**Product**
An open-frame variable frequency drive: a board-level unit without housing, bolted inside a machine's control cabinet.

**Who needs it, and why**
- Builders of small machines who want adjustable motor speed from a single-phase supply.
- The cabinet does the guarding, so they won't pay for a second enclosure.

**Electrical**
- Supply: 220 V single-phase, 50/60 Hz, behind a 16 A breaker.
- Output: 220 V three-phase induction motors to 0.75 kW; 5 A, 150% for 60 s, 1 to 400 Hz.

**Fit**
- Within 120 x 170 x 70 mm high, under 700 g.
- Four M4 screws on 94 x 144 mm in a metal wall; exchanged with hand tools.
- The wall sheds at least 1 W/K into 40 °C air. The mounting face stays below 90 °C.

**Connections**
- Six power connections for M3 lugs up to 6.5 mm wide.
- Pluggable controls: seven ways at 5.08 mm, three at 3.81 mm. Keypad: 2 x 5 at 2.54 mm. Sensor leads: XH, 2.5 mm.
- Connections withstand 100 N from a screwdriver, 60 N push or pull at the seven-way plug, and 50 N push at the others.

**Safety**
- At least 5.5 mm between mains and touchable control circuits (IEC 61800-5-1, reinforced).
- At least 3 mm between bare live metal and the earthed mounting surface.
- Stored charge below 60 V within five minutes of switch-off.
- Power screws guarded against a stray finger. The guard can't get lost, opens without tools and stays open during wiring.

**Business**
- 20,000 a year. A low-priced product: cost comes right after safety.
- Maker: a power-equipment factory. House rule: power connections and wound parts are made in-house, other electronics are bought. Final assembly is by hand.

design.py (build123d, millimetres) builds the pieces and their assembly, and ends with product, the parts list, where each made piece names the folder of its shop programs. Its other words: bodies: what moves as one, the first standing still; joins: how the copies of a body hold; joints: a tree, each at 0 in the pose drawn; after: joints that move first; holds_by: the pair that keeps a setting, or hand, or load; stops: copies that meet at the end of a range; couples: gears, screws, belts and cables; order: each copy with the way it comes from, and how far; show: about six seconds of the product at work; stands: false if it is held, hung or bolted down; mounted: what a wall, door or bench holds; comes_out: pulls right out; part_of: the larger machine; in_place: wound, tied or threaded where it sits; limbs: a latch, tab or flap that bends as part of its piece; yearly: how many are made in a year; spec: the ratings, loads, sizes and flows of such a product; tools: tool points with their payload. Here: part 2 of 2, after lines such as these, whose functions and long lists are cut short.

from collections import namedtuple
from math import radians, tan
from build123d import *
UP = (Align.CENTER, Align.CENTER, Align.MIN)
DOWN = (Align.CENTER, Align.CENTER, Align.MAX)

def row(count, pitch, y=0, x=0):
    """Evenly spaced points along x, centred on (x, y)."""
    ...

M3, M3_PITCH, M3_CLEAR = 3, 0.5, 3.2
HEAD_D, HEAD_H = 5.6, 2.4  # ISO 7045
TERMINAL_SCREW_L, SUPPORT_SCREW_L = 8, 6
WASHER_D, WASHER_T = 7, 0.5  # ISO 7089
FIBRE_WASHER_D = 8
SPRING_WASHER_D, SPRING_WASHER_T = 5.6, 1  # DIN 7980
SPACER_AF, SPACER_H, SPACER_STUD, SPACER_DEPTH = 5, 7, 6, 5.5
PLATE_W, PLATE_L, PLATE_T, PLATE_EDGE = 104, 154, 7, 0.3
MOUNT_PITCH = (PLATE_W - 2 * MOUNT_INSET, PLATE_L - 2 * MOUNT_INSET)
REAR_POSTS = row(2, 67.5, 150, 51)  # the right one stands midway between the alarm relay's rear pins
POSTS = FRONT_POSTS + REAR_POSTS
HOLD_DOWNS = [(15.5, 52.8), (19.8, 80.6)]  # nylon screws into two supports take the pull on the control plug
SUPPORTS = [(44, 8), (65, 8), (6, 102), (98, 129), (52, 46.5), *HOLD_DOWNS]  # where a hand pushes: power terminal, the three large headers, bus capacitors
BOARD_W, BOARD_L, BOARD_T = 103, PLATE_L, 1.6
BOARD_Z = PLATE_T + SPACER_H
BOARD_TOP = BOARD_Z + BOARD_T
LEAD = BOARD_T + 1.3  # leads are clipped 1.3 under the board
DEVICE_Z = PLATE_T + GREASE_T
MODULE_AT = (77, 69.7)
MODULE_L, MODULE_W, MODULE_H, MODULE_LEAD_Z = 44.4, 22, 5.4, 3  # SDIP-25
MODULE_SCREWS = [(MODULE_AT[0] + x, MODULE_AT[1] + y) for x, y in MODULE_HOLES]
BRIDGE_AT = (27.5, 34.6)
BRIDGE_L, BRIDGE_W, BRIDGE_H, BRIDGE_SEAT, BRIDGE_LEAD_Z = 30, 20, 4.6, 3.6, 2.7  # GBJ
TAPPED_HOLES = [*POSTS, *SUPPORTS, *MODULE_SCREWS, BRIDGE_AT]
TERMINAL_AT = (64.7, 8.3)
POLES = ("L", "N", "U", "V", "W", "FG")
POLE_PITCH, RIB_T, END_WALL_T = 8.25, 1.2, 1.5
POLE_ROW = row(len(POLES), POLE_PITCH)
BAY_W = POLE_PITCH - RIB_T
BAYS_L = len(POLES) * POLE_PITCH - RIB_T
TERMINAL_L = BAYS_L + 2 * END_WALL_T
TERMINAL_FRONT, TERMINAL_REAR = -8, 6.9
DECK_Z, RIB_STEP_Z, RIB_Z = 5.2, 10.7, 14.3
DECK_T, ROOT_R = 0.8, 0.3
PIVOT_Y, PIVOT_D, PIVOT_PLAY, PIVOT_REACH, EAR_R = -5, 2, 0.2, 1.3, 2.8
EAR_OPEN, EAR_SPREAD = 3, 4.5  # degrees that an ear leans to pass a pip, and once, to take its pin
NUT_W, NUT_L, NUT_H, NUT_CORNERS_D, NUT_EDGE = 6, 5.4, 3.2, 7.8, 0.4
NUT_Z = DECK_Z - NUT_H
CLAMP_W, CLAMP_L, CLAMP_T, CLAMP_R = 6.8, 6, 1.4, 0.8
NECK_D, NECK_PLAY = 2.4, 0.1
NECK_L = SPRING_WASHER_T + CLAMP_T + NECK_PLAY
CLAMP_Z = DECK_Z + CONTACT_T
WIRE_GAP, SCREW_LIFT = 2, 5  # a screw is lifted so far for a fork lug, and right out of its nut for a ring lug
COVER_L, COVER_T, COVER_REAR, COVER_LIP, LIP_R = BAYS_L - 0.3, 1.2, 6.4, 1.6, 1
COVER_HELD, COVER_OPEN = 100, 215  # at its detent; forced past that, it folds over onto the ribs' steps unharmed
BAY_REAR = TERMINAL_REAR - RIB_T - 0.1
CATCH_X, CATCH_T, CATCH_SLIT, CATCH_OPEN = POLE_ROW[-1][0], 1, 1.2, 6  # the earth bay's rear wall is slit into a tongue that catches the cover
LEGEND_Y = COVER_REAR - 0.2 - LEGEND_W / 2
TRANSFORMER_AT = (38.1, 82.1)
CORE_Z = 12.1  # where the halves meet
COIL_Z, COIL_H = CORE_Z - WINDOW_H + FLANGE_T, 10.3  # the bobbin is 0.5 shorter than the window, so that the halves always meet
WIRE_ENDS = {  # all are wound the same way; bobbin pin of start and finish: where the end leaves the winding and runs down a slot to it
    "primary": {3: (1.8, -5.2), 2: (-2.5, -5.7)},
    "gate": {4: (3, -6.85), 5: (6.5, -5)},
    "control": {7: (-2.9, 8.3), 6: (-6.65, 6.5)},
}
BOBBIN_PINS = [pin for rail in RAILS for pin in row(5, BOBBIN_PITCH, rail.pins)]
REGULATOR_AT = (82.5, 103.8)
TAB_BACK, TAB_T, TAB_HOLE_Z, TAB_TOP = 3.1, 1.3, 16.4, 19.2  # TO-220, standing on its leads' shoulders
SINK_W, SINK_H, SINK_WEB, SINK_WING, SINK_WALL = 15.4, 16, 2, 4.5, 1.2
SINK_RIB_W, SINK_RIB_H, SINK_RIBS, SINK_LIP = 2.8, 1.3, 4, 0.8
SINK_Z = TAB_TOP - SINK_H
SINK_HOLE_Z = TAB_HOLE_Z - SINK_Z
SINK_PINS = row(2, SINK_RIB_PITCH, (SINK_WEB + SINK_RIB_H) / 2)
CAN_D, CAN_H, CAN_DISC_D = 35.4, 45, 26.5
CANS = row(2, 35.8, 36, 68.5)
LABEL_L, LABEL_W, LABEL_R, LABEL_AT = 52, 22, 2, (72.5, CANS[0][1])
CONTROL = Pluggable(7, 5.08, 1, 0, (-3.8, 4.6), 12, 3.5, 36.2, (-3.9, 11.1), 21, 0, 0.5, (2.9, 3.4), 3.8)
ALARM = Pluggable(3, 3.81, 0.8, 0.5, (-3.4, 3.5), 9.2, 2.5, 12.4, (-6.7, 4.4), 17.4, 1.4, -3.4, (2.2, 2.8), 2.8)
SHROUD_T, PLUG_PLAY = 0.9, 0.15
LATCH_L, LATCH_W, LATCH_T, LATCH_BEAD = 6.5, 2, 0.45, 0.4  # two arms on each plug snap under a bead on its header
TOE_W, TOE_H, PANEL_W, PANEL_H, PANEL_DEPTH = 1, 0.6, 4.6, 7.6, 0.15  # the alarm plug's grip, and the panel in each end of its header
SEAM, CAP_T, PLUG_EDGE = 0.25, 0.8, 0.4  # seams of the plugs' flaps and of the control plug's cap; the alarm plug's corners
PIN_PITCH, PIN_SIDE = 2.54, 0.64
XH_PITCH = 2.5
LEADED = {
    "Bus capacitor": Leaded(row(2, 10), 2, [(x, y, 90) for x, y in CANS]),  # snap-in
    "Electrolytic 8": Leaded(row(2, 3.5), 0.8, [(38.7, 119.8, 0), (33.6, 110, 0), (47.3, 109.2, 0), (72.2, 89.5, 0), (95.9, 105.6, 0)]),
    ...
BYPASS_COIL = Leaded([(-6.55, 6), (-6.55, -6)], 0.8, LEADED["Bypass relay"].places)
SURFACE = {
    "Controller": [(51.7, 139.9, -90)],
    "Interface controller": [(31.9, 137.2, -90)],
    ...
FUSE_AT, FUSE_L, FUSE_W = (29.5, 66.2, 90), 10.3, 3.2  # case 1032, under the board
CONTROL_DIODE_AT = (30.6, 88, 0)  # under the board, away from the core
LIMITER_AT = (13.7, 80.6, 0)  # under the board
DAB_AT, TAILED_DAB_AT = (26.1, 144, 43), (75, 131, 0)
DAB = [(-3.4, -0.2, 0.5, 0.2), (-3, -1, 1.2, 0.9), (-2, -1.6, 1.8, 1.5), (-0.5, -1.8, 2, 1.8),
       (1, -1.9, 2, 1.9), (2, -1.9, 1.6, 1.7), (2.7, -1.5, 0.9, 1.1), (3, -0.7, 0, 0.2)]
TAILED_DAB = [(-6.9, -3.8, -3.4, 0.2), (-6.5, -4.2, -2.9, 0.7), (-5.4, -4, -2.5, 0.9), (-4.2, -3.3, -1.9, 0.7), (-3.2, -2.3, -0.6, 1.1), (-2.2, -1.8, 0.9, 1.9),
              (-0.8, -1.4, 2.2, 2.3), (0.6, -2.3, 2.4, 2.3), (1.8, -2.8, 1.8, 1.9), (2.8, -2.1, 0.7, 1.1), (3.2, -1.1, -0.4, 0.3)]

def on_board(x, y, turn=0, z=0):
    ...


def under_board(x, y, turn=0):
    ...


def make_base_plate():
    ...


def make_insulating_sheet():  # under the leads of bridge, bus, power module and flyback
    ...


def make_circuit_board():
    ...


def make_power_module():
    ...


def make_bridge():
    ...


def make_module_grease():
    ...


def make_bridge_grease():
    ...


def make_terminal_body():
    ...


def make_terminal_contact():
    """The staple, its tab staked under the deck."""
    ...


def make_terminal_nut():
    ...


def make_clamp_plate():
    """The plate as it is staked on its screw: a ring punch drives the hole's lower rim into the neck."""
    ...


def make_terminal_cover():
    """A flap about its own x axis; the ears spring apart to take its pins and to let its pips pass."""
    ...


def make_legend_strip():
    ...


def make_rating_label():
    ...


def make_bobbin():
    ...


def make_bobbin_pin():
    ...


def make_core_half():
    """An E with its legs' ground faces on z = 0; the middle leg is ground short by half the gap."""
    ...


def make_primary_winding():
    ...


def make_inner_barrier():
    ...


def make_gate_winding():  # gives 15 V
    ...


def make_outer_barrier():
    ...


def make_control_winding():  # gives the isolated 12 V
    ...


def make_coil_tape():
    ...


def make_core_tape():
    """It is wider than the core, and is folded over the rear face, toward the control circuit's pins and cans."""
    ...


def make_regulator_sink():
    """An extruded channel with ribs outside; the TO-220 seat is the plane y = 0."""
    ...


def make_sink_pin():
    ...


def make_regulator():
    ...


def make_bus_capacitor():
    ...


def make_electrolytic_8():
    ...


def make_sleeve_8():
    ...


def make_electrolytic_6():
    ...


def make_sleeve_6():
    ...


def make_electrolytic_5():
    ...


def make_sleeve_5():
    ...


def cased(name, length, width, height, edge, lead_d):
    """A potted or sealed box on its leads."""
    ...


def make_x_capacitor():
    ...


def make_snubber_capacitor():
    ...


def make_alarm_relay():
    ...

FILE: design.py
def make_bypass_relay():
    height, vent_at = 15.8, (-7.3, 0.3)
    case = cased("Bypass relay", length=20, width=15.6, height=height, edge=0.3, lead_d=1.1)
    with BuildPart() as relay:
        add(case)
        with Locations(*BYPASS_COIL.pins):
            Cylinder(0.3, LEAD, align=DOWN)
        with BuildSketch(Plane.XY.offset(height)):  # the sealed vent's well and the gate mark
            with Locations(vent_at):
                Rectangle(3.2, 3.2)
                Rectangle(2.2, 2.2, mode=Mode.SUBTRACT)
                Circle(0.5)
            Circle(0.7)
        extrude(amount=-0.4, mode=Mode.SUBTRACT)
    return relay.part


def coated_leg(foot, hip, foot_r, hip_r):
    """The coat on one lead: a drop that narrows from the disc down to the board."""
    way = Vector(hip) - Vector(foot)
    with BuildPart() as drop:
        with BuildSketch(Plane.XZ):
            with BuildLine():
                CenterArc((0, 0), foot_r, -90, 90)
                Spline((foot_r, 0), (hip_r, way.length), tangents=[(0.15, 1), (0, 1)])
                CenterArc((0, way.length), hip_r, 0, 90)
                Line((0, way.length + hip_r), (0, -foot_r))
            make_face()
        revolve(axis=Axis.Z)
    return Plane(foot, z_dir=way) * drop.part


def dipped_disc(name, diameter, thickness, centre_z, skew, hip, foot_d, lead_d):
    """An upright lens that sits low, with a lead toward each edge. Its coat runs down both, from the hip (x, z) to the board."""
    rim, face = diameter / 2, thickness / 2
    legs = [coated_leg((x, 0, 0.45 * foot_d), (side * hip[0], 0, hip[1]), foot_d / 2, 0.8 * face) for side, (x, _) in zip((-1, 1), LEADED[name].pins)]
    with BuildPart() as lens:
        with BuildSketch(Plane.YZ):
            with BuildLine():
                Bezier((face, 0), (face, -0.75 * rim), (0.8 * face, -rim), (0, -rim))
                mirror(about=Plane.YZ)
                Line((-face, 0), (face, 0))
            make_face()
        revolve(axis=Axis.Y)
    with BuildPart() as disc:
        with Locations(Location((0, 0, centre_z), (0, 0, skew))):
            add(lens.part)
        add(legs)
        with Locations((0, 0, -LEAD)), Locations(*LEADED[name].pins):
            Cylinder(lead_d / 2, LEAD + foot_d / 2, align=UP)
    return disc.part


def make_varistor():
    return dipped_disc("Varistor", diameter=11.2, thickness=3.6, centre_z=7.2, skew=6, hip=(3.6, 5), foot_d=1.9, lead_d=0.8)


def make_y_capacitor():
    return dipped_disc("Y capacitor", diameter=6.8, thickness=3, centre_z=4.2, skew=0, hip=(2, 3.6), foot_d=1.6, lead_d=0.6)


def make_inrush_thermistor():
    diameter, thickness, centre_z, lead_d = 21, 5.6, 11.5, 1
    with BuildPart() as disc:
        with Locations((0, 0, centre_z)):
            Cylinder(diameter / 2, thickness, rotation=(90, 0, 0))
        fillet(disc.edges().filter_by(GeomType.CIRCLE), 0.45 * thickness)
        with Locations(*LEADED["Inrush thermistor"].pins):  # the coat runs down both leads to the board
            Cone(lead_d, 0.3 * thickness, centre_z, align=UP)
            Cylinder(lead_d / 2, LEAD, align=DOWN)
    return disc.part


# ---------------------------------------------------------------- connectors

def latch_xs(kind):
    return [x for x, _ in row(2, (kind.ways - 2) * kind.pitch)]


def pluggable_header(kind):
    """An upright shroud with a scallop for each of the plug's noses."""
    (near, far), poles = kind.header_y, row(kind.ways, kind.pitch)
    length = kind.ways * kind.pitch
    with BuildPart() as header:
        with Locations((0, (near + far) / 2)):
            Box(length + 2 * kind.end_wall, far - near, kind.header_h, align=UP)
        with BuildSketch(Plane.XY.offset(kind.floor)):
            with Locations((0, far - SHROUD_T)):
                Rectangle(length, far - near - 2 * SHROUD_T - 0.6, align=(Align.CENTER, Align.MAX))
            with Locations(*row(kind.ways, kind.pitch, near + SHROUD_T + 0.4 * kind.pitch)):
                Circle(0.4 * kind.pitch)
        extrude(amount=kind.header_h, mode=Mode.SUBTRACT)
        with BuildSketch(Plane.YZ), Locations((far, kind.header_h - LATCH_L + 3 * LATCH_BEAD)):  # bead
            Polygon((0, -LATCH_BEAD), (LATCH_BEAD, 0), (0, 2 * LATCH_BEAD), align=None)
        extrude(amount=latch_xs(kind)[1] + LATCH_W, both=True)
        with Locations((0, 0, -LEAD)), Locations(*poles):
            Box(kind.pin, kind.pin, LEAD + kind.header_h - 1, align=UP)
    return header.part


def clamp_z(kind):
    return (kind.header_h + kind.plug_top) / 2 - 0.3


def crease_y(kind):
    return kind.wire_y + kind.wire[1] / 2 + 0.6


def pluggable_plug(kind):
    (near, far), (back, face) = kind.header_y, kind.plug_y
    wires, crease = row(kind.ways, kind.pitch, kind.wire_y), crease_y(kind)
    with BuildPart() as plug:
        with BuildSketch(Plane.YZ):
            Polygon((back, kind.header_h), (face, kind.header_h), (face, kind.plug_top - kind.fall), (crease, kind.plug_top), (back, kind.plug_top), align=None)
        extrude(amount=kind.length / 2, both=True)
        with BuildSketch(Plane.XY.offset(kind.header_h)):  # noses
            with Locations((0, far - SHROUD_T - PLUG_PLAY)):
                Rectangle(kind.ways * kind.pitch - 0.4, far - near - 2 * (SHROUD_T + PLUG_PLAY) - 0.6, align=(Align.CENTER, Align.MAX))
            with Locations(*row(kind.ways, kind.pitch, near + SHROUD_T + 0.4 * kind.pitch)):
                Circle(0.4 * kind.pitch - PLUG_PLAY)
            with Locations(*row(kind.ways, kind.pitch)):  # the sprung contacts, as the pins spread them
                Rectangle(kind.pin, kind.pin, mode=Mode.SUBTRACT)
        extrude(amount=kind.floor + 0.2 - kind.header_h)
        with BuildSketch(*[Plane.YZ.offset(x) for x in latch_xs(kind)]), Locations((far + SHROUD_T - LATCH_T, kind.header_h - LATCH_L)):  # latch arms
            Polygon((0, 0), (LATCH_T, 0), (LATCH_T, LATCH_L), (0, LATCH_L), (0, 3 * LATCH_BEAD), (-LATCH_BEAD, 2 * LATCH_BEAD), align=None)
        extrude(amount=LATCH_W / 2, both=True)
        with BuildSketch(Plane.XY.offset(kind.plug_top)), Locations(*wires):  # wire entries with their funnels
            Rectangle(*kind.wire)
        extrude(amount=kind.header_h + 1 - kind.plug_top, mode=Mode.SUBTRACT)
        with BuildSketch(Plane.XY.offset(kind.plug_top)), Locations(*wires):
            Rectangle(kind.wire[0] + 0.6, kind.wire[1] + 0.6)
        extrude(amount=-1, taper=20, mode=Mode.SUBTRACT)
        with BuildSketch(Plane.XZ.offset(-face)), Locations(*row(kind.ways, kind.pitch, clamp_z(kind))):  # screw wells
            Circle(kind.screw_d / 2)
        extrude(amount=face - kind.wire_y - kind.wire[1] / 2, mode=Mode.SUBTRACT)
    return plug.part


def plug_clamp(kind):
    """One pole's rising cage with its slotted screw, inside the plug."""
    cage_face, head = kind.wire_y + kind.wire[1] / 2, kind.plug_y[1] - 1.5
    with BuildPart() as clamp:
        with BuildSketch(Plane.XY.offset(kind.header_h + 1)), Locations((0, kind.wire_y)):
            Rectangle(*kind.wire)
            Rectangle(kind.wire[0] - 0.7, kind.wire[1] - 1, mode=Mode.SUBTRACT)
        extrude(amount=clamp_z(kind) + kind.screw_d / 2 - kind.header_h - 1)
        with BuildSketch(Plane.XZ.offset(-head)), Locations((0, clamp_z(kind))):
            Circle(kind.screw_d / 2 - 0.1)
        extrude(amount=head - cage_face)
        with Locations((0, head, clamp_z(kind))):
            Box(0.6, 1.6, kind.screw_d, mode=Mode.SUBTRACT)
    return clamp.part


def make_control_header():
    return pluggable_header(CONTROL)


def make_control_plug():
    (back, face), body = CONTROL.plug_y, pluggable_plug(CONTROL)
    with BuildPart() as plug:
        add(body)
        with BuildSketch(Plane.XY.offset(CONTROL.plug_top)):  # seams of the flaps that close the poles
            with Locations((0, back + 1.1), (0, face - 1.2)):
                Rectangle(CONTROL.length, SEAM)
            with Locations(*row(CONTROL.ways - 1, CONTROL.pitch, face - 4.8)):
                Rectangle(SEAM, 5.6)
        extrude(amount=-SEAM, mode=Mode.SUBTRACT)
        with Locations((0, (back + face) / 2, CONTROL.plug_top - CAP_T)), Locations(*row(2, CONTROL.length)):  # the cap's seam across each end
            Box(2 * SEAM, face - back, SEAM, mode=Mode.SUBTRACT)
        with Locations((0, back, CONTROL.header_h)), Locations(*row(CONTROL.ways - 1, CONTROL.pitch)):  # a line down the back between the poles
            Box(SEAM, SEAM, CONTROL.plug_top - CAP_T - CONTROL.header_h, align=UP, mode=Mode.SUBTRACT)
    return plug.part


def make_control_clamp():
    return plug_clamp(CONTROL)


def make_alarm_header():
    shroud, end = pluggable_header(ALARM), ALARM.ways * ALARM.pitch / 2 + ALARM.end_wall
    with BuildPart() as header:
        add(shroud)
        with Locations(*row(2, 2 * end, sum(ALARM.header_y) / 2)):
            Box(2 * PANEL_DEPTH, PANEL_W, PANEL_H, align=UP, mode=Mode.SUBTRACT)
    return header.part


def make_alarm_plug():
    body = pluggable_plug(ALARM)
    with BuildPart() as plug:
        add(body)
        with Locations((0, ALARM.plug_y[0] + TOE_W / 2, ALARM.header_h)):
            Box(ALARM.length, TOE_W, TOE_H, align=DOWN)
        uprights = plug.edges().filter_by(Axis.Z).filter_by(lambda edge: edge.length > 2 * TOE_H).group_by(Axis.X)
        fillet(uprights[0] + uprights[-1], PLUG_EDGE)
        with Locations((0, crease_y(ALARM) + SEAM, ALARM.plug_top)):  # the flap's seam
            Box(ALARM.length, SEAM, SEAM, align=DOWN, mode=Mode.SUBTRACT)
    return plug.part


def make_alarm_clamp():
    return plug_clamp(ALARM)


def make_keypad_header():
    length, width, height, wall, floor = 20.3, 8.6, 9, 1.1, 2.4  # IEC 60603-13, 2 x 5
    with BuildPart() as header:
        Box(length, width, height, align=UP)
        with Locations((0, 0, floor)):
            Box(length - 2 * wall, width - 2 * wall, height, align=UP, mode=Mode.SUBTRACT)
            Box(length, 3.6, 3.6, align=UP, mode=Mode.SUBTRACT)  # end windows
        with Locations((0, width / 2, floor)):
            Box(4.5, 3 * wall, height, align=UP, mode=Mode.SUBTRACT)  # key slot
        with Locations((0, 0, -LEAD)), Locations(*LEADED["Keypad header"].pins):
            Box(PIN_SIDE, PIN_SIDE, LEAD + height - 0.6, align=UP)
    return header.part


def xh_socket(ways):
    length, width, height, wall, floor, key_y = (ways - 1) * XH_PITCH + 4.9, 5.75, 7, 0.8, 1.8, 2.35  # XH, 2.5 pitch
    with BuildPart() as socket:
        with Locations((0, key_y - width / 2)):
            Box(length, width, height, align=UP)
        with BuildSketch(Plane.XY.offset(floor)):
            with Locations((0, key_y - width / 2)):
                Rectangle(length - 2 * wall, width - 2 * wall)
            with Locations(*row(2, (ways - 1) * XH_PITCH - 0.8, key_y)):  # for the plug's ribs
                Rectangle(1.8, 3 * wall)
        extrude(amount=height, mode=Mode.SUBTRACT)
        with Locations((0, key_y - wall - 0.5, height)):  # slits let the key wall spring
            Box(length, 1, 3, align=DOWN, mode=Mode.SUBTRACT)
        with Locations((0, 0, -LEAD)), Locations(*row(ways, XH_PITCH)):
            Box(PIN_SIDE, PIN_SIDE, LEAD + height - 1, align=UP)
    return socket.part


def make_socket_2_way():
    return xh_socket(2)


def make_socket_3_way():
    return xh_socket(3)


# ---------------------------------------------------------------- chips

def gull_wing(length, width, height, span, pitch, sides):
    """A moulded chip; sides gives the number of legs for each side, by its turn from +y."""
    root, foot, knee, t = width / 2 - 0.2, span / 2, (width + span) / 4, 0.18
    with BuildPart() as leg:
        with BuildSketch(Plane.YZ):
            Polygon((root, height / 2), (knee - t, height / 2), (knee - t, 0), (foot, 0), (foot, t), (knee, t), (knee, height / 2 + t), (root, height / 2 + t), align=None)
        extrude(amount=min(pitch / 4, 0.2), both=True)
    with BuildPart() as chip:
        with Locations((0, 0, height)):
            Box(length, width, height - 0.1, align=DOWN)
        chamfer(chip.edges().group_by(Axis.Z)[-1], 0.15)
        for turn, count in sides.items():
            with Locations(Rot(0, 0, turn)), Locations(*row(count, pitch)):
                add(leg.part)
    return chip.part


def make_controller():  # LQFP-48
    return gull_wing(7, 7, 1.5, span=9, pitch=0.5, sides={0: 12, 90: 12, 180: 12, 270: 12})


def make_interface_controller():  # TSSOP-20
    return gull_wing(6.5, 4.4, 1.1, span=6.4, pitch=0.65, sides={0: 10, 180: 10})


def make_line_driver():  # SO-8
    return gull_wing(4.9, 3.9, 1.6, span=6, pitch=1.27, sides={0: 4, 180: 4})


def make_amplifier():  # SO-8
    return make_line_driver()


def make_current_limiter():  # SO-8
    return make_line_driver()


def make_gate_buffer():  # SO-14
    return gull_wing(8.65, 3.9, 1.6, span=6, pitch=1.27, sides={0: 7, 180: 7})


def make_optocoupler():  # SOP-4
    return gull_wing(4.1, 4.4, 2, span=7, pitch=PIN_PITCH, sides={0: 2, 180: 2})


def make_logic_regulator():  # SOT-89
    return gull_wing(4.5, 2.5, 1.5, span=4.2, pitch=1.5, sides={0: 1, 180: 3})


def make_transistor():  # SOT-23
    return gull_wing(2.9, 1.3, 1, span=2.4, pitch=1.9, sides={0: 1, 180: 2})


def make_flyback_switcher():  # DIP-8
    length, width, stand, height = 9.4, 6.4, 0.6, 4
    with BuildPart() as chip:
        with Locations((0, 0, stand)):
            Box(length, width, height - stand, align=UP)
        chamfer(chip.edges().group_by(Axis.Z)[-1], 0.25)
        with Locations((0, 0, height / 2)), Locations(*row(4, PIN_PITCH)):
            Box(1.3, 3 * PIN_PITCH + 0.25, 0.25, align=UP)
        with Locations(*LEADED["Flyback switcher"].pins):
            Box(1.3, 0.25, height / 2, align=UP)
            Box(0.5, 0.25, LEAD, align=DOWN)
    return chip.part


def two_ended(length, width, height):
    """A chip body with a terminal under each end."""
    with BuildPart() as chip:
        with Locations((0, 0, height)):
            Box(length, width, height - 0.1, align=DOWN)
        chamfer(chip.edges().group_by(Axis.Z)[-1], 0.15)
        with Locations(*row(2, length - 0.4)):
            Box(1.2, 0.6 * width, height / 2, align=UP)
    return chip.part


def make_diode():  # SMA
    return two_ended(4.3, 2.6, 2.1)


def make_clamp_diode():  # SMB
    return two_ended(4.5, 3.6, 2.2)


def make_rail_suppressor():  # SMA
    return make_diode()


def make_coil_resistor():  # 2512
    return two_ended(5.6, 3.2, 0.7)


def make_shunt():  # 2512
    return make_coil_resistor()


def make_tantalum_capacitor():  # 3528
    return two_ended(3.2, 2.6, 1.9)


def make_supply_fuse():
    cap_l = 1.7
    with BuildPart() as fuse:
        Box(FUSE_L - cap_l, FUSE_W - 0.3, FUSE_W - 0.3)
        with Locations(*row(2, FUSE_L - cap_l)):
            Box(cap_l, FUSE_W, FUSE_W)
    return fuse.part


def sealant(sections):
    """A bead as the nozzle leaves it, flat on the board."""
    with BuildPart() as bead:
        for x, near, far, height in sections:
            with BuildSketch(Plane.YZ.offset(x)):
                with BuildLine():
                    Bezier((near, 0), (near, 4 * height / 3), (far, 4 * height / 3), (far, 0))
                    Line((far, 0), (near, 0))
                make_face()
        loft()
    return bead.part


def make_sealant_dab():
    return sealant(DAB)


def make_tailed_sealant_dab():
    """It laps over the amplifier's legs, and is drawn out in front of that chip."""
    bead, chip = sealant(TAILED_DAB), on_board(*TAILED_DAB_AT).inverse() * on_board(*SURFACE["Amplifier"][0]) * make_amplifier()
    with BuildPart() as dab:
        add(bead)
        add(chip, mode=Mode.SUBTRACT)
    return dab.part


# ---------------------------------------------------------------- fasteners

def pan_screw(length):
    with BuildPart() as screw:
        with BuildSketch(Plane.XZ):
            with BuildLine():
                Polyline((1.6, HEAD_H), (0, HEAD_H), (0, -length), (M3 / 2 - 0.35, -length), (M3 / 2, 0.35 - length), (M3 / 2, 0), (HEAD_D / 2, 0), (HEAD_D / 2, 1.1))
                RadiusArc((HEAD_D / 2, 1.1), (1.6, HEAD_H), -1.6)
            make_face()
        revolve(axis=Axis.Z)
        for plane in (Plane.XZ, Plane.YZ):  # cross recess H1
            with BuildSketch(plane):
                Polygon((-0.4, HEAD_H - 1.6), (0.4, HEAD_H - 1.6), (1.5, HEAD_H), (-1.5, HEAD_H), align=None)
            extrude(amount=0.3, both=True, mode=Mode.SUBTRACT)
    return screw.part


def make_terminal_screw():
    plain = pan_screw(TERMINAL_SCREW_L)
    with BuildPart() as screw:
        add(plain)
        with BuildSketch():  # a neck keeps washer and clamp plate captive
            Circle(M3)
            Circle(NECK_D / 2, mode=Mode.SUBTRACT)
        extrude(amount=-NECK_L, mode=Mode.SUBTRACT)
    return screw.part


def make_support_screw():
    return pan_screw(SUPPORT_SCREW_L)


def make_regulator_screw():
    return pan_screw(5)


def make_board_screw():
    return pan_screw(8)


def make_bridge_screw():
    return pan_screw(10)


def make_module_screw():
    return pan_screw(12)


def ring(diameter, thickness):
    with BuildPart() as washer:
        Cylinder(diameter / 2, thickness, align=UP)
        Hole(M3_CLEAR / 2)
    return washer.part


def make_washer():
    return ring(WASHER_D, WASHER_T)


def make_fibre_washer():
    return ring(FIBRE_WASHER_D, WASHER_T)


def make_spring_washer():
    """Split, and pressed flat."""
    whole = ring(SPRING_WASHER_D, SPRING_WASHER_T)
    with BuildPart() as washer:
        add(whole)
        Box(SPRING_WASHER_D, 0.3, SPRING_WASHER_T, align=(Align.MIN, Align.CENTER, Align.MIN), mode=Mode.SUBTRACT)
    return washer.part


def make_spacer():
    with BuildPart() as spacer:
        with BuildSketch():
            RegularPolygon(SPACER_AF / 2, 6, major_radius=False)
        extrude(amount=SPACER_H)
        Cylinder(M3 / 2, SPACER_STUD, align=DOWN)
        chamfer(spacer.edges().sort_by(Axis.Z)[0], 0.35)
        with Locations((0, 0, SPACER_H)):
            Hole(M3 / 2, SPACER_DEPTH)
    return spacer.part


def make_support():  # a nylon spacer that the board rests on
    return make_spacer()


# ---------------------------------------------------------------- assembly

def placed(name, piece):
    """Every copy of a soldered part, in its place on the board."""
    return [on_board(*place) * piece for place in (LEADED[name].places if name in LEADED else SURFACE[name])]


def spread(spots, piece, frame=Location(), lift=0):
    return [frame * Pos(*spot) * Pos(0, 0, lift) * piece for spot in spots]


TERMINAL, TRANSFORMER, REGULATOR = on_board(*TERMINAL_AT), on_board(*TRANSFORMER_AT), on_board(*REGULATOR_AT)
CONTROL_PLACE, ALARM_PLACE = on_board(*LEADED["Control header"].places[0]), on_board(*LEADED["Alarm header"].places[0])
COIL, SINK = TRANSFORMER * Pos(0, 0, COIL_Z), REGULATOR * Pos(0, TAB_BACK, SINK_Z)

# Where the plain washers lie; a spring washer and a screw follow on each.
MODULE_SEATS = [(x, y, DEVICE_Z + MODULE_H) for x, y in MODULE_SCREWS]
BRIDGE_SEATS = [(*BRIDGE_AT, DEVICE_Z + BRIDGE_SEAT)]
BOARD_SEATS = [(x, y, BOARD_TOP) for x, y in POSTS]
SEATS, FIBRE_SEAT = MODULE_SEATS + BRIDGE_SEATS + BOARD_SEATS, (*REAR_POSTS[0], BOARD_TOP)
WASHERS_T = WASHER_T + SPRING_WASHER_T

if __name__ == "__main__":
    core_half, spring_washer, diode = make_core_half(), make_spring_washer(), make_diode()
    assembly = Compound(children=[
        Location() * make_base_plate(),  # Base plate-1
        Pos(0, 0, PLATE_T) * make_insulating_sheet(),  # Insulating sheet-1
        *spread(POSTS, make_spacer(), lift=PLATE_T),  # Spacer
        *spread(SUPPORTS, make_support(), lift=PLATE_T),  # Support
        Pos(*MODULE_AT, PLATE_T) * make_module_grease(),  # Module grease-1
        Pos(*MODULE_AT, DEVICE_Z) * make_power_module(),  # Power module-1
        Pos(*BRIDGE_AT, PLATE_T) * make_bridge_grease(),  # Bridge grease-1
        Pos(*BRIDGE_AT, DEVICE_Z) * make_bridge(),  # Bridge-1
        Pos(0, 0, BOARD_Z) * make_circuit_board(),  # Circuit board-1
        Pos(*FIBRE_SEAT) * make_fibre_washer(),  # Fibre washer-1
        *spread([seat for seat in SEATS if seat != FIBRE_SEAT], make_washer()),  # Washer
        *spread(SEATS, spring_washer, lift=WASHER_T),  # Spring washer
        *spread(MODULE_SEATS, make_module_screw(), lift=WASHERS_T),  # Module screw
        *spread(BRIDGE_SEATS, make_bridge_screw(), lift=WASHERS_T),  # Bridge screw
        *spread(BOARD_SEATS, make_board_screw(), lift=WASHERS_T),  # Board screw
        *spread(HOLD_DOWNS, make_support_screw(), lift=BOARD_TOP),  # Support screw

        TERMINAL * make_terminal_body(),  # Terminal body-1
        *spread(POLE_ROW, make_terminal_nut(), TERMINAL, NUT_Z),  # Terminal nut
        *spread(POLE_ROW, make_terminal_contact(), TERMINAL),  # Terminal contact
        *spread(POLE_ROW, make_clamp_plate(), TERMINAL, CLAMP_Z),  # Clamp plate
        *spread(POLE_ROW, spring_washer, TERMINAL, CLAMP_Z + CLAMP_T),  # Spring washer
        *spread(POLE_ROW, make_terminal_screw(), TERMINAL, CLAMP_Z + CLAMP_T + SPRING_WASHER_T),  # Terminal screw
        TERMINAL * Pos(0, PIVOT_Y, RIB_Z) * make_terminal_cover(),  # Terminal cover-1
        TERMINAL * Pos(0, LEGEND_Y, RIB_Z + COVER_T) * make_legend_strip(),  # Legend strip-1

        TRANSFORMER * make_bobbin(),  # Bobbin-1
        *spread(BOBBIN_PINS, make_bobbin_pin(), TRANSFORMER, -LEAD),  # Bobbin pin
        COIL * make_primary_winding(),  # Primary winding-1
        COIL * make_inner_barrier(),  # Inner barrier-1
        COIL * make_gate_winding(),  # Gate winding-1
        COIL * make_outer_barrier(),  # Outer barrier-1
        COIL * make_control_winding(),  # Control winding-1
        COIL * make_coil_tape(),  # Coil tape-1
        TRANSFORMER * Pos(0, 0, CORE_Z) * core_half,  # Core half-1
        TRANSFORMER * Pos(0, 0, CORE_Z) * Rot(180, 0, 0) * core_half,  # Core half-2
        TRANSFORMER * Pos(0, 0, CORE_Z) * make_core_tape(),  # Core tape-1

        REGULATOR * make_regulator(),  # Regulator-1
        SINK * make_regulator_sink(),  # Regulator sink-1
        *spread(SINK_PINS, make_sink_pin(), SINK),  # Sink pin
        REGULATOR * Pos(0, TAB_BACK - TAB_T, TAB_HOLE_Z) * Rot(90, 0, 0) * make_regulator_screw(),  # Regulator screw-1

        *placed("Bus capacitor", make_bus_capacitor()),  # Bus capacitor
        on_board(*LABEL_AT, z=CAN_H) * make_rating_label(),  # Rating label-1
        *placed("Electrolytic 8", make_electrolytic_8()),  # Electrolytic 8
        *placed("Electrolytic 8", make_sleeve_8()),  # Sleeve 8
        *placed("Electrolytic 6", make_electrolytic_6()),  # Electrolytic 6
        *placed("Electrolytic 6", make_sleeve_6()),  # Sleeve 6
        *placed("Electrolytic 5", make_electrolytic_5()),  # Electrolytic 5
        *placed("Electrolytic 5", make_sleeve_5()),  # Sleeve 5
        *placed("X capacitor", make_x_capacitor()),  # X capacitor
        *placed("Snubber capacitor", make_snubber_capacitor()),  # Snubber capacitor
        *placed("Y capacitor", make_y_capacitor()),  # Y capacitor
        *placed("Varistor", make_varistor()),  # Varistor
        *placed("Inrush thermistor", make_inrush_thermistor()),  # Inrush thermistor
        *placed("Bypass relay", make_bypass_relay()),  # Bypass relay
        *placed("Alarm relay", make_alarm_relay()),  # Alarm relay

        CONTROL_PLACE * make_control_header(),  # Control header-1
        CONTROL_PLACE * make_control_plug(),  # Control plug-1
        *spread(row(CONTROL.ways, CONTROL.pitch), make_control_clamp(), CONTROL_PLACE),  # Control clamp
        ALARM_PLACE * make_alarm_header(),  # Alarm header-1
        ALARM_PLACE * make_alarm_plug(),  # Alarm plug-1
        *spread(row(ALARM.ways, ALARM.pitch), make_alarm_clamp(), ALARM_PLACE),  # Alarm clamp
        *placed("Keypad header", make_keypad_header()),  # Keypad header
        *placed("Socket 2 way", make_socket_2_way()),  # Socket 2 way
        *placed("Socket 3 way", make_socket_3_way()),  # Socket 3 way

        *placed("Flyback switcher", make_flyback_switcher()),  # Flyback switcher
        *placed("Controller", make_controller()),  # Controller
        *placed("Interface controller", make_interface_controller()),  # Interface controller
        *placed("Line driver", make_line_driver()),  # Line driver
        *placed("Amplifier", make_amplifier()),  # Amplifier
        *placed("Gate buffer", make_gate_buffer()),  # Gate buffer
        *placed("Optocoupler", make_optocoupler()),  # Optocoupler
        *placed("Logic regulator", make_logic_regulator()),  # Logic regulator
        *placed("Transistor", make_transistor()),  # Transistor
        *[*placed("Diode", diode), under_board(*CONTROL_DIODE_AT) * diode],  # Diode
        *placed("Clamp diode", make_clamp_diode()),  # Clamp diode
        *placed("Rail suppressor", make_rail_suppressor()),  # Rail suppressor
        *placed("Coil resistor", make_coil_resistor()),  # Coil resistor
        *placed("Shunt", make_shunt()),  # Shunt
        *placed("Tantalum capacitor", make_tantalum_capacitor()),  # Tantalum capacitor
        on_board(*FUSE_AT, z=-BOARD_T - FUSE_W / 2) * make_supply_fuse(),  # Supply fuse-1
        under_board(*LIMITER_AT) * make_current_limiter(),  # Current limiter-1
        on_board(*DAB_AT) * make_sealant_dab(),  # Sealant dab-1
        on_board(*TAILED_DAB_AT) * make_tailed_sealant_dab(),  # Tailed sealant dab-1
    ])


# ---------------------------------------------------------------- product

def copies(name, last, first=1):
    return [f"{name}-{k}" for k in range(first, last + 1)]


def made(name, material, finish, **more):
    return {name: {"folder": name.lower().replace(" ", "_"), "material": material, "finish": finish, **more}}


def bought(title, finish, grams, **more):
    return {"bought": title, "finish": finish, "grams": grams, **more}


def m3_thread(start, end, male=False):
    return {"male": male, "d": M3, "pitch": M3_PITCH, "from": start, "to": end}


def lowered(names, travel=15):
    return {"put": names, "from": [0, 0, 1], "travel": travel}


def raised(names, travel=15):
    return {"put": names, "from": [0, 0, -1], "travel": travel}


def terminal_point(x, y, z):
    return [TERMINAL_AT[0] + x, TERMINAL_AT[1] + y, BOARD_TOP + z]


BLACK, GREEN, BLUE, CREAM, TAPE_YELLOW = "#1b1b1d plastic", "#62a562 plastic", "#1668b8 plastic", "#dcd9c6 plastic", "#d2cc55 plastic"
BOARD = "Circuit board-1"
CONTROL_PLUG, ALARM_PLUG = "screw terminal plug 5.08, 7 way, 300 V 12 A", "screw terminal plug 3.81, 3 way, 250 V 8 A"
ELECTROLYTICS = {
    8: ("electrolytic capacitor 220 uF 25 V, 8 x 11.5", 1),
    6: ("low-ESR electrolytic capacitor 150 uF 25 V, 6.3 x 11, ripple 0.7 A at 100 kHz and 105 C", 0.6),  # the 12 V reservoir carries 0.55 A at most
    5: ("electrolytic capacitor 10 uF 50 V, 5 x 11", 0.4),
}
SPACER_THREADS = [m3_thread([0, 0, 0], [0, 0, -SPACER_STUD], male=True), m3_thread([0, 0, SPACER_H], [0, 0, SPACER_H - SPACER_DEPTH])]
POLE_NUMBERS = list(enumerate(POLES, 1))
CONTACTS, PINS = copies("Terminal contact", len(POLES)), copies("Bobbin pin", len(BOBBIN_PINS))

FIXED_SPRING_WASHERS = len(SEATS)
COIL_COPIES = ["Primary winding-1", "Inner barrier-1", "Gate winding-1", "Outer barrier-1", "Control winding-1", "Coil tape-1"]
SURFACE_COPIES = [copy for name, places in SURFACE.items() for copy in copies(name, len(places))]
LEADED_COPIES = [copy for name, part in LEADED.items() for copy in copies(name, len(part.places))]
SLEEVES = [copy.replace("Electrolytic", "Sleeve") for copy in LEADED_COPIES if copy.startswith("Electrolytic")]
CONTROL_COPIES = ["Control plug-1", *copies("Control clamp", CONTROL.ways)]
ALARM_COPIES = ["Alarm plug-1", *copies("Alarm clamp", ALARM.ways)]
SCREW_OPEN, SCREW_OUT = (360 * lift / M3_PITCH for lift in (WIRE_GAP, SCREW_LIFT))
SINK_PIN_COPIES = copies("Sink pin", len(SINK_PINS))
UNDERSIDE_COPIES = ["Supply fuse-1", "Current limiter-1", f"Diode-{len(SURFACE['Diode']) + 1}"]
DABS = ["Sealant dab-1", "Tailed sealant dab-1"]
EARS = {"left ear": -1, "right ear": 1}
PULL_OUT = 14

# Supplies, all led by the board's copper:
#   L, N: 220 V AC, 9 A, from the cabinet's 16 A breaker (the drive has no mains fuse) -> varistors and filter -> bridge -> thermistor or bypass relay -> bus
#   bus: 311 V DC, 3 A -> power module -> U, V, W: 0 to 220 V, 5 A, back through the shunt, which trips at 14 A; -> 1 A fuse -> primary and flyback switcher
#   gate winding: 15 V, 0.25 A -> three rails: module's drivers; relay coils and switcher; regulator (5 V) and logic regulator (3.3 V)
#   control winding: isolated 12 V -> optocouplers; -> 5 V for speed input and line driver; -> current limiter -> 0.3 A for control terminal, keypad header and 12 V socket
#   FG -> Y capacitor of the bus; -> front right screw and spacer -> base plate -> front left spacer and screw -> varistor and Y capacitor on L
# The front left screw is the filter's earth link: it is taken out for the 1500 V test and on unearthed mains.
# The setting's soldered link and the bare programming pads belong to the board. They are at bus minus: only the factory handles them, with the mains off and the bus drained.
# The plate is bolted to a metal wall that sheds 1 W a kelvin or more, and then stays under 85 C in air of 40 C.
product = {
    "name": "Open-frame variable frequency drive, 0.75 kW",
    "yearly": 20000,
    "pieces": {
        **made("Base plate", "aluminium 6063-T6", "aluminium",
               threads=[m3_thread([x, y, PLATE_T], [x, y, 0]) for x, y in TAPPED_HOLES]),
        **made("Insulating sheet", "polyester film", "clear"),
        **made("Circuit board", "FR4", "#0d5a32 plastic"),
        **made("Terminal body", "PA6 V0", BLACK),
        **made("Terminal contact", "brass C260", "tin", set=True),
        **made("Terminal nut", "cold-heading steel C10C", "nickel", threads=[m3_thread([0, 0, NUT_H], [0, 0, 0])]),
        **made("Clamp plate", "steel DC01", "nickel", set=True),
        **made("Terminal cover", "PC V0", "#d9a514 clear plastic"),
        **made("Legend strip", "polyester film", "#e4e2de plastic"),
        **made("Rating label", "polyester film", "#c9ccd2 plastic"),
        **made("Bobbin", "bakelite", BLACK),  # phenolic bears the solder bath at its pins
        **made("Bobbin pin", "brass C260", "tin"),
        **made("Primary winding", "copper winding", "copper"),
        **made("Gate winding", "copper winding", "copper"),
        **made("Control winding", "copper winding", "copper"),
        **made("Inner barrier", "insulation winding", TAPE_YELLOW),  # these four are adhesive polyester tape
        **made("Outer barrier", "insulation winding", TAPE_YELLOW),
        **made("Coil tape", "insulation winding", TAPE_YELLOW),
        **made("Core tape", "insulation winding", TAPE_YELLOW),
        **made("Core half", "ceramic ferrite MnZn", "#262628 ceramic"),
        **made("Regulator sink", "aluminium 6063-T6", "aluminium", threads=[m3_thread([0, 0, SINK_HOLE_Z], [0, SINK_WEB + SINK_RIB_H, SINK_HOLE_Z])]),

        "Power module": bought("IGBT power module SDIP-25, three-phase, 600 V 14 A, loss 27 W", BLACK, 13),
        "Bridge": bought("bridge rectifier GBJ2510, 1000 V 25 A, loss 9 W", BLACK, 7),
        "Module grease": bought("thermal grease 3 W/mK, film 43 x 17", "white plastic", 0.2),
        "Bridge grease": bought("thermal grease 3 W/mK, film 29 x 17", "white plastic", 0.1),
        "Bus capacitor": bought("snap-in electrolytic capacitor 470 uF 400 V, 35 x 45, ripple 4.5 A at 100 Hz and 60 C", "#101012 plastic", 55),
        **{f"Electrolytic {size}": bought(title, "aluminium", grams) for size, (title, grams) in ELECTROLYTICS.items()},
        **{f"Sleeve {size}": bought(title, BLACK, grams / 20) for size, (title, grams) in ELECTROLYTICS.items()},  # each comes on its can
        "X capacitor": bought("film capacitor X2, 100 nF 275 V, pitch 15", "#c99a22 plastic", 1.6),
        "Snubber capacitor": bought("film capacitor 100 nF 630 V, pitch 15", "#6e1d16 plastic", 1.4),
        "Y capacitor": bought("ceramic safety capacitor, class Y, 2.2 nF 400 V", BLUE, 0.5),
        "Varistor": bought("varistor 10D471, 300 V", BLUE, 1.2),
        "Inrush thermistor": bought("NTC thermistor MF72 20D-20, 20 ohm 4 A", BLACK, 5),
        "Bypass relay": bought("sealed board relay, coil 12 V, contact 250 V 15 A", "#26262a plastic", 10),
        "Alarm relay": bought("sealed board relay, coil 15 V, changeover 250 V 3 A", BLACK, 6),
        "Regulator": bought("voltage regulator 7805, TO-220, 5 V", BLACK, 2),
        "Control header": bought("upright terminal header 5.08, 7 way", GREEN, 3),
        "Control plug": bought(CONTROL_PLUG, GREEN, 5),
        "Control clamp": bought(CONTROL_PLUG, "nickel", 1),
        "Alarm header": bought("upright terminal header 3.81, 3 way", GREEN, 0.9),
        "Alarm plug": bought(ALARM_PLUG, GREEN, 1.2),
        "Alarm clamp": bought(ALARM_PLUG, "nickel", 0.4),
        "Keypad header": bought("box header 2 x 5, pitch 2.54", BLACK, 1.2),
        "Socket 2 way": bought("XH board header, 2 way", CREAM, 0.25),
        "Socket 3 way": bought("XH board header, 3 way", CREAM, 0.35),
        "Flyback switcher": bought("off-line flyback switcher chip, DIP-8", BLACK, 0.5),
        "Controller": bought("32-bit microcontroller, LQFP-48", BLACK, 0.18),
        "Interface controller": bought("8-bit microcontroller, TSSOP-20", BLACK, 0.08),
        "Line driver": bought("RS-485 transceiver chip, SO-8", BLACK, 0.08),
        "Amplifier": bought("dual operational amplifier chip, SO-8", BLACK, 0.08),
        "Gate buffer": bought("hex inverter chip 74HC14, SO-14", BLACK, 0.13),
        "Optocoupler": bought("optocoupler LTV-357T, rank B, transfer ratio 130 to 260%, SOP-4", BLACK, 0.08),
        "Logic regulator": bought("voltage regulator 3.3 V, SOT-89", BLACK, 0.05),
        "Transistor": bought("NPN transistor, SOT-23", BLACK, 0.01),
        "Diode": bought("fast diode US1M, SMA", BLACK, 0.06),
        "Clamp diode": bought("suppressor diode SMBJ170A, SMB", BLACK, 0.1),
        "Rail suppressor": bought("suppressor diode SMAJ17A, SMA", BLACK, 0.06),
        "Coil resistor": bought("chip resistor 120 ohm 1 W, 2512", BLACK, 0.05),
        "Shunt": bought("current shunt 20 milliohm 2 W, 2512", BLACK, 0.05),
        "Tantalum capacitor": bought("tantalum capacitor 22 uF 10 V, 3528", "#c8841e plastic", 0.06),
        "Supply fuse": bought("ceramic fuse 1 A, 500 V DC, 1032", CREAM, 0.3),
        "Current limiter": bought("electronic fuse chip TPS259631, 19 V, SO-8 with heat pad", BLACK, 0.08),
        "Sealant dab": bought("RTV silicone sealant", "white plastic", 0.03, material="silicone"),
        "Tailed sealant dab": bought("RTV silicone sealant", "white plastic", 0.04, material="silicone"),
        "Spacer": bought("hexagon brass spacer M3 x 7, male and female", "brass", 1.3, material="brass C360", threads=SPACER_THREADS),
        "Support": bought("hexagon nylon spacer M3 x 7, male and female", BLACK, 0.17, material="PA6", threads=SPACER_THREADS),
        "Support screw": bought("nylon pan head screw M3 x 6, cross recess", CREAM, 0.08, material="PA6", threads=[m3_thread([0, 0, 0], [0, 0, -SUPPORT_SCREW_L], male=True)]),
        "Sink pin": bought("knurled solder pin 1.2 x 10, tinned", "tin", 0.1, material="brass C260"),
        "Terminal screw": bought("captive pan head screw M3 x 8, cross recess", "nickel", 0.7, material="bolt steel 23MnB4",
                                 threads=[m3_thread([0, 0, -NECK_L], [0, 0, -TERMINAL_SCREW_L], male=True)]),
        "Regulator screw": {"bought": "ISO7045 M3x5", "finish": "nickel"},
        "Board screw": {"bought": "ISO7045 M3x8", "finish": "nickel"},
        "Bridge screw": {"bought": "ISO7045 M3x10", "finish": "nickel"},
        "Module screw": {"bought": "ISO7045 M3x12", "finish": "nickel"},
        "Washer": {"bought": "ISO7089 M3", "finish": "nickel"},
        "Spring washer": bought("split lock washer DIN 7980 M3", "nickel", 0.12, material="spring steel"),
        "Fibre washer": bought("fibre washer 3.2 x 8 x 0.5", "#a3241c plastic", 0.03, material="vulcanised fibre"),
    },
    "bodies": {
        "frame": ["Base plate-1"],
        "cover": ["Terminal cover-1", "Legend strip-1"],
        **{f"screw {pole}": [f"Terminal screw-{k}", f"Spring washer-{FIXED_SPRING_WASHERS + k}"] for k, pole in POLE_NUMBERS},
        **{f"clamp {pole}": [f"Clamp plate-{k}"] for k, pole in POLE_NUMBERS},
        "control plug": CONTROL_COPIES,
        "alarm plug": ALARM_COPIES,
    },
    "joins": [
        *[[copy, BOARD, "solder"] for copy in SURFACE_COPIES + LEADED_COPIES + UNDERSIDE_COPIES + CONTACTS + PINS + SINK_PIN_COPIES + ["Regulator-1", "Power module-1", "Bridge-1"]],
        *[[contact, "Terminal body-1", "stake"] for contact in CONTACTS],
        *[["Bobbin-1", pin, "overmould"] for pin in PINS],
        *[[f"{name.capitalize()} winding-1", f"Bobbin pin-{number}", "solder"] for name, ends in WIRE_ENDS.items() for number in ends],
        *[[outer, inner, "glue"] for inner, outer in zip(["Bobbin-1", *COIL_COPIES], COIL_COPIES)],  # wound on, and held by varnish and the tapes' adhesive
        ["Core half-1", "Bobbin-1", "glue"],
        ["Core half-2", "Core half-1", "glue"],
        *[["Core tape-1", half, "glue"] for half in copies("Core half", 2)],
        ["Terminal cover-1", "Terminal body-1", "snap"],
        ["Control plug-1", "Control header-1", "snap"],
        ["Alarm plug-1", "Alarm header-1", "snap"],
        ["Insulating sheet-1", "Base plate-1", "glue"],
        *[[pin, "Regulator sink-1", "press"] for pin in SINK_PIN_COPIES],
        ["Legend strip-1", "Terminal cover-1", "glue"],
        *[["Rating label-1", can, "glue"] for can in copies("Bus capacitor", len(CANS))],
        *[[dab, BOARD, "glue"] for dab in DABS],
    ],
    "joints": [
        {"name": "cover", "type": "hinge", "on": "frame", "moves": "cover", "at": terminal_point(0, PIVOT_Y, RIB_Z), "axis": [1, 0, 0],
         "range": [0, COVER_OPEN], "after": {"cover catch": CATCH_OPEN, **dict.fromkeys(EARS, EAR_OPEN)},
         "holds_by": ["Terminal cover-1", "Terminal body-1"]},  # the catch holds it shut, the pips in the ears' grooves hold it open
        *[{"name": f"screw {pole}", "type": "screw", "on": "frame", "moves": f"screw {pole}", "at": terminal_point(*spot, CLAMP_Z), "axis": [0, 0, 1],
           "pitch": M3_PITCH, "range": [0, SCREW_OUT], "comes_out": True, "after": {"cover": COVER_HELD}} for pole, spot in zip(POLES, POLE_ROW)],
        *[{"name": f"clamp {pole}", "type": "slide", "on": "frame", "moves": f"clamp {pole}", "at": terminal_point(*spot, CLAMP_Z), "axis": [0, 0, 1],
           "range": [0, SCREW_LIFT], "comes_out": True}  # it hangs on its screw, and the ribs keep it from turning
          for pole, spot in zip(POLES, POLE_ROW)],
        {"name": "control plug", "type": "slide", "on": "frame", "moves": "control plug", "at": list(CONTROL_PLACE.position), "axis": [0, 0, 1],
         "range": [0, PULL_OUT], "comes_out": True, "holds_by": ["Control plug-1", "Control header-1"]},
        {"name": "alarm plug", "type": "slide", "on": "frame", "moves": "alarm plug", "at": list(ALARM_PLACE.position), "axis": [0, 0, 1],
         "range": [0, PULL_OUT], "comes_out": True, "holds_by": ["Alarm plug-1", "Alarm header-1"]},
    ],
    "couples": [{"follows": f"clamp {pole}", "drive": f"screw {pole}", "ratio": M3_PITCH / 360, "between": [f"Clamp plate-{k}", f"Terminal screw-{k}"]}
                for k, pole in POLE_NUMBERS],
    "limbs": [
        *[{"name": name, "of": "Terminal body-1", "at": terminal_point(side * (BAYS_L + END_WALL_T) / 2, PIVOT_Y, DECK_Z), "axis": [0, side, 0], "range": [0, EAR_SPREAD],
           "box": [[side * TERMINAL_L / 2 - END_WALL_T, TERMINAL_FRONT, DECK_Z + ROOT_R], [side * TERMINAL_L / 2 + END_WALL_T, TERMINAL_REAR, RIB_Z + EAR_R + 0.1]]}
          for name, side in EARS.items()],
        {"name": "cover catch", "of": "Terminal body-1", "at": terminal_point(CATCH_X, BAY_REAR + CATCH_T / 2, DECK_Z), "axis": [-1, 0, 0], "range": [0, CATCH_OPEN],
         "box": [[CATCH_X - (BAY_W - CATCH_SLIT) / 2, BAY_REAR - 0.1, DECK_Z + 0.1], [CATCH_X + (BAY_W - CATCH_SLIT) / 2, TERMINAL_REAR, RIB_Z + 0.1]]},
    ],
    "stops": [{"joint": "cover", "at": angle, "between": [copy, "Terminal body-1"]} for angle, copy in ((0, "Terminal cover-1"), (COVER_OPEN, "Legend strip-1"))],
    "order": [
        {"group": "transformer", "steps": [
            {"put": PINS},
            lowered(["Bobbin-1"]),  # moulded round the pins
            *[{"put": [layer], "in_place": "wound"} for layer in COIL_COPIES],
            raised(["Core half-1"], 18),
            lowered(["Core half-2"]),
            {"put": ["Core tape-1"], "in_place": "wound"},
        ]},
        *[{"group": f"captive screw {pole}", "steps": [
            {"put": [f"Terminal screw-{k}"]},
            raised([f"Spring washer-{FIXED_SPRING_WASHERS + k}"]),
            raised([f"Clamp plate-{k}"]),  # and staked
        ]} for k, pole in POLE_NUMBERS],
        {"group": "power terminal", "steps": [
            {"put": ["Terminal body-1"]},
            lowered(copies("Terminal nut", len(POLES))),
            lowered(CONTACTS, 22),  # and staked
            *[lowered([f"@captive screw {pole}"], 18) for pole in POLES],
            lowered(["Terminal cover-1"]),
        ]},
        {"group": "regulator", "steps": [
            {"put": ["Regulator sink-1"]},
            raised(SINK_PIN_COPIES),
            {"put": ["Regulator-1"], "from": [0, -1, 0], "travel": 10},
            {"put": ["Regulator screw-1"], "from": [0, -1, 0], "travel": 12},
        ]},
        {"group": "board", "steps": [
            {"put": [BOARD]},
            raised(UNDERSIDE_COPIES),
            lowered(SURFACE_COPIES),
            lowered(LEADED_COPIES + SLEEVES),
            lowered(["@transformer"], 50),
            lowered(["@power terminal"], 50),
            lowered(["@regulator"], 50),  # the wave solders all leads so far
            # The board now lies solder side up. Module and bridge are threaded in, one at a time and in sight, and screwed to an open jig
            # that has the plate's holes and spacers. They are soldered there, on the solder side, where nothing stands in the iron's way.
            raised(["Power module-1"]),
            raised(["Bridge-1"]),
            {"put": DABS, "in_place": "poured"},
        ]},
        {"put": ["Base plate-1"]},
        lowered(["Insulating sheet-1"]),
        lowered(copies("Spacer", len(POSTS)) + copies("Support", len(SUPPORTS))),
        lowered(["Module grease-1", "Bridge grease-1"]),  # spread through a stencil
        lowered(["@board"]),
        lowered(copies("Washer", 3), 55),
        lowered(copies("Spring washer", 3), 55),
        lowered([*copies("Module screw", 2), "Bridge screw-1"], 60),  # through the board's access holes
        lowered(["Fibre washer-1"], 50),
        lowered(copies("Washer", 6, 4), 50),
        lowered(copies("Spring washer", FIXED_SPRING_WASHERS, 4), 50),
        lowered(copies("Board screw", len(POSTS)) + copies("Support screw", len(HOLD_DOWNS)), 55),
        lowered(CONTROL_COPIES, 50),
        lowered(ALARM_COPIES, 50),
        lowered(["Legend strip-1", "Rating label-1"], 35),
    ],
    "show": [
        {"move": {"cover catch": CATCH_OPEN, **dict.fromkeys(EARS, EAR_OPEN)}, "seconds": 0.2},  # tongue and ears only give way while barb and pips pass them
        {"move": {"cover": COVER_OPEN}, "seconds": 0.9},
        {"move": {"cover": COVER_HELD}, "seconds": 0.5},
        {"move": {"cover catch": 0, **dict.fromkeys(EARS, 0)}, "seconds": 0.1},
        {"move": {f"screw {pole}": SCREW_OPEN for pole in POLES}, "seconds": 1.2},
        {"move": {"control plug": PULL_OUT, "alarm plug": PULL_OUT}, "seconds": 1},
        {"move": {"control plug": 0, "alarm plug": 0}, "seconds": 1},
        {"move": {f"screw {pole}": 0 for pole in POLES}, "seconds": 1.2},
        {"move": {"cover catch": CATCH_OPEN, **dict.fromkeys(EARS, EAR_OPEN)}, "seconds": 0.1},
        {"move": {"cover": 0}, "seconds": 0.6},
        {"move": {"cover catch": 0, **dict.fromkeys(EARS, 0)}, "seconds": 0.2},
        {"light": True, "seconds": 1},
    ],
    "part_of": "machine's control cabinet",
    "stands": False,
    "mounted": ["Base plate-1"],
    "spec": {
        "size": [107, 154, 61],
        "grams": 600,
        "volts": 220, "amps": 5, "hz": 50, "watts": 750,  # amps and watts are the motor's; the mains give 9 A, at 50 or 60 Hz
        "watts_lost": 42, "ka": 5,  # estimates; the fault current is that behind the cabinet's breaker
        "ip": 0, "cooling": "cold plate",
        "mates": [
            *[["Base plate-1", f"holes {pitch}"] for pitch in MOUNT_PITCH],
            ["Terminal screw-1", "M3"],  # for a fork or ring lug up to 6.5 wide
            ["Control header-1", "pluggable 5.08"],
            ["Alarm header-1", "pluggable 3.81"],
            ["Keypad header-1", "IDC 2x5"],
            ["Socket 2 way-1", "XH 2"],
            ["Socket 3 way-1", "XH 3"],
        ],
        "loads": [
            {"on": "Terminal body-1", "newtons": 100, "way": [0, 0, -1]},  # a hand leans on the screwdriver
            {"on": "Terminal contact-1", "newtons": 50, "way": [0, -1, 0]},  # IEC 60999 pull on a 2.5 mm2 wire
            {"on": "Control header-1", "newtons": 60, "way": [0, 0, -1]},
            {"on": "Control header-1", "newtons": 60, "way": [0, 0, 1]},  # its plug is pulled
            {"on": "Keypad header-1", "newtons": 50, "way": [0, 0, -1]},
            {"on": "Alarm header-1", "newtons": 50, "way": [0, 0, -1]},
        ],
        "swap": {"pull": [0, 0, 1], "grip": "Base plate-1", "release": "four M4 screws", "live": False, "tools": True},
    },
}
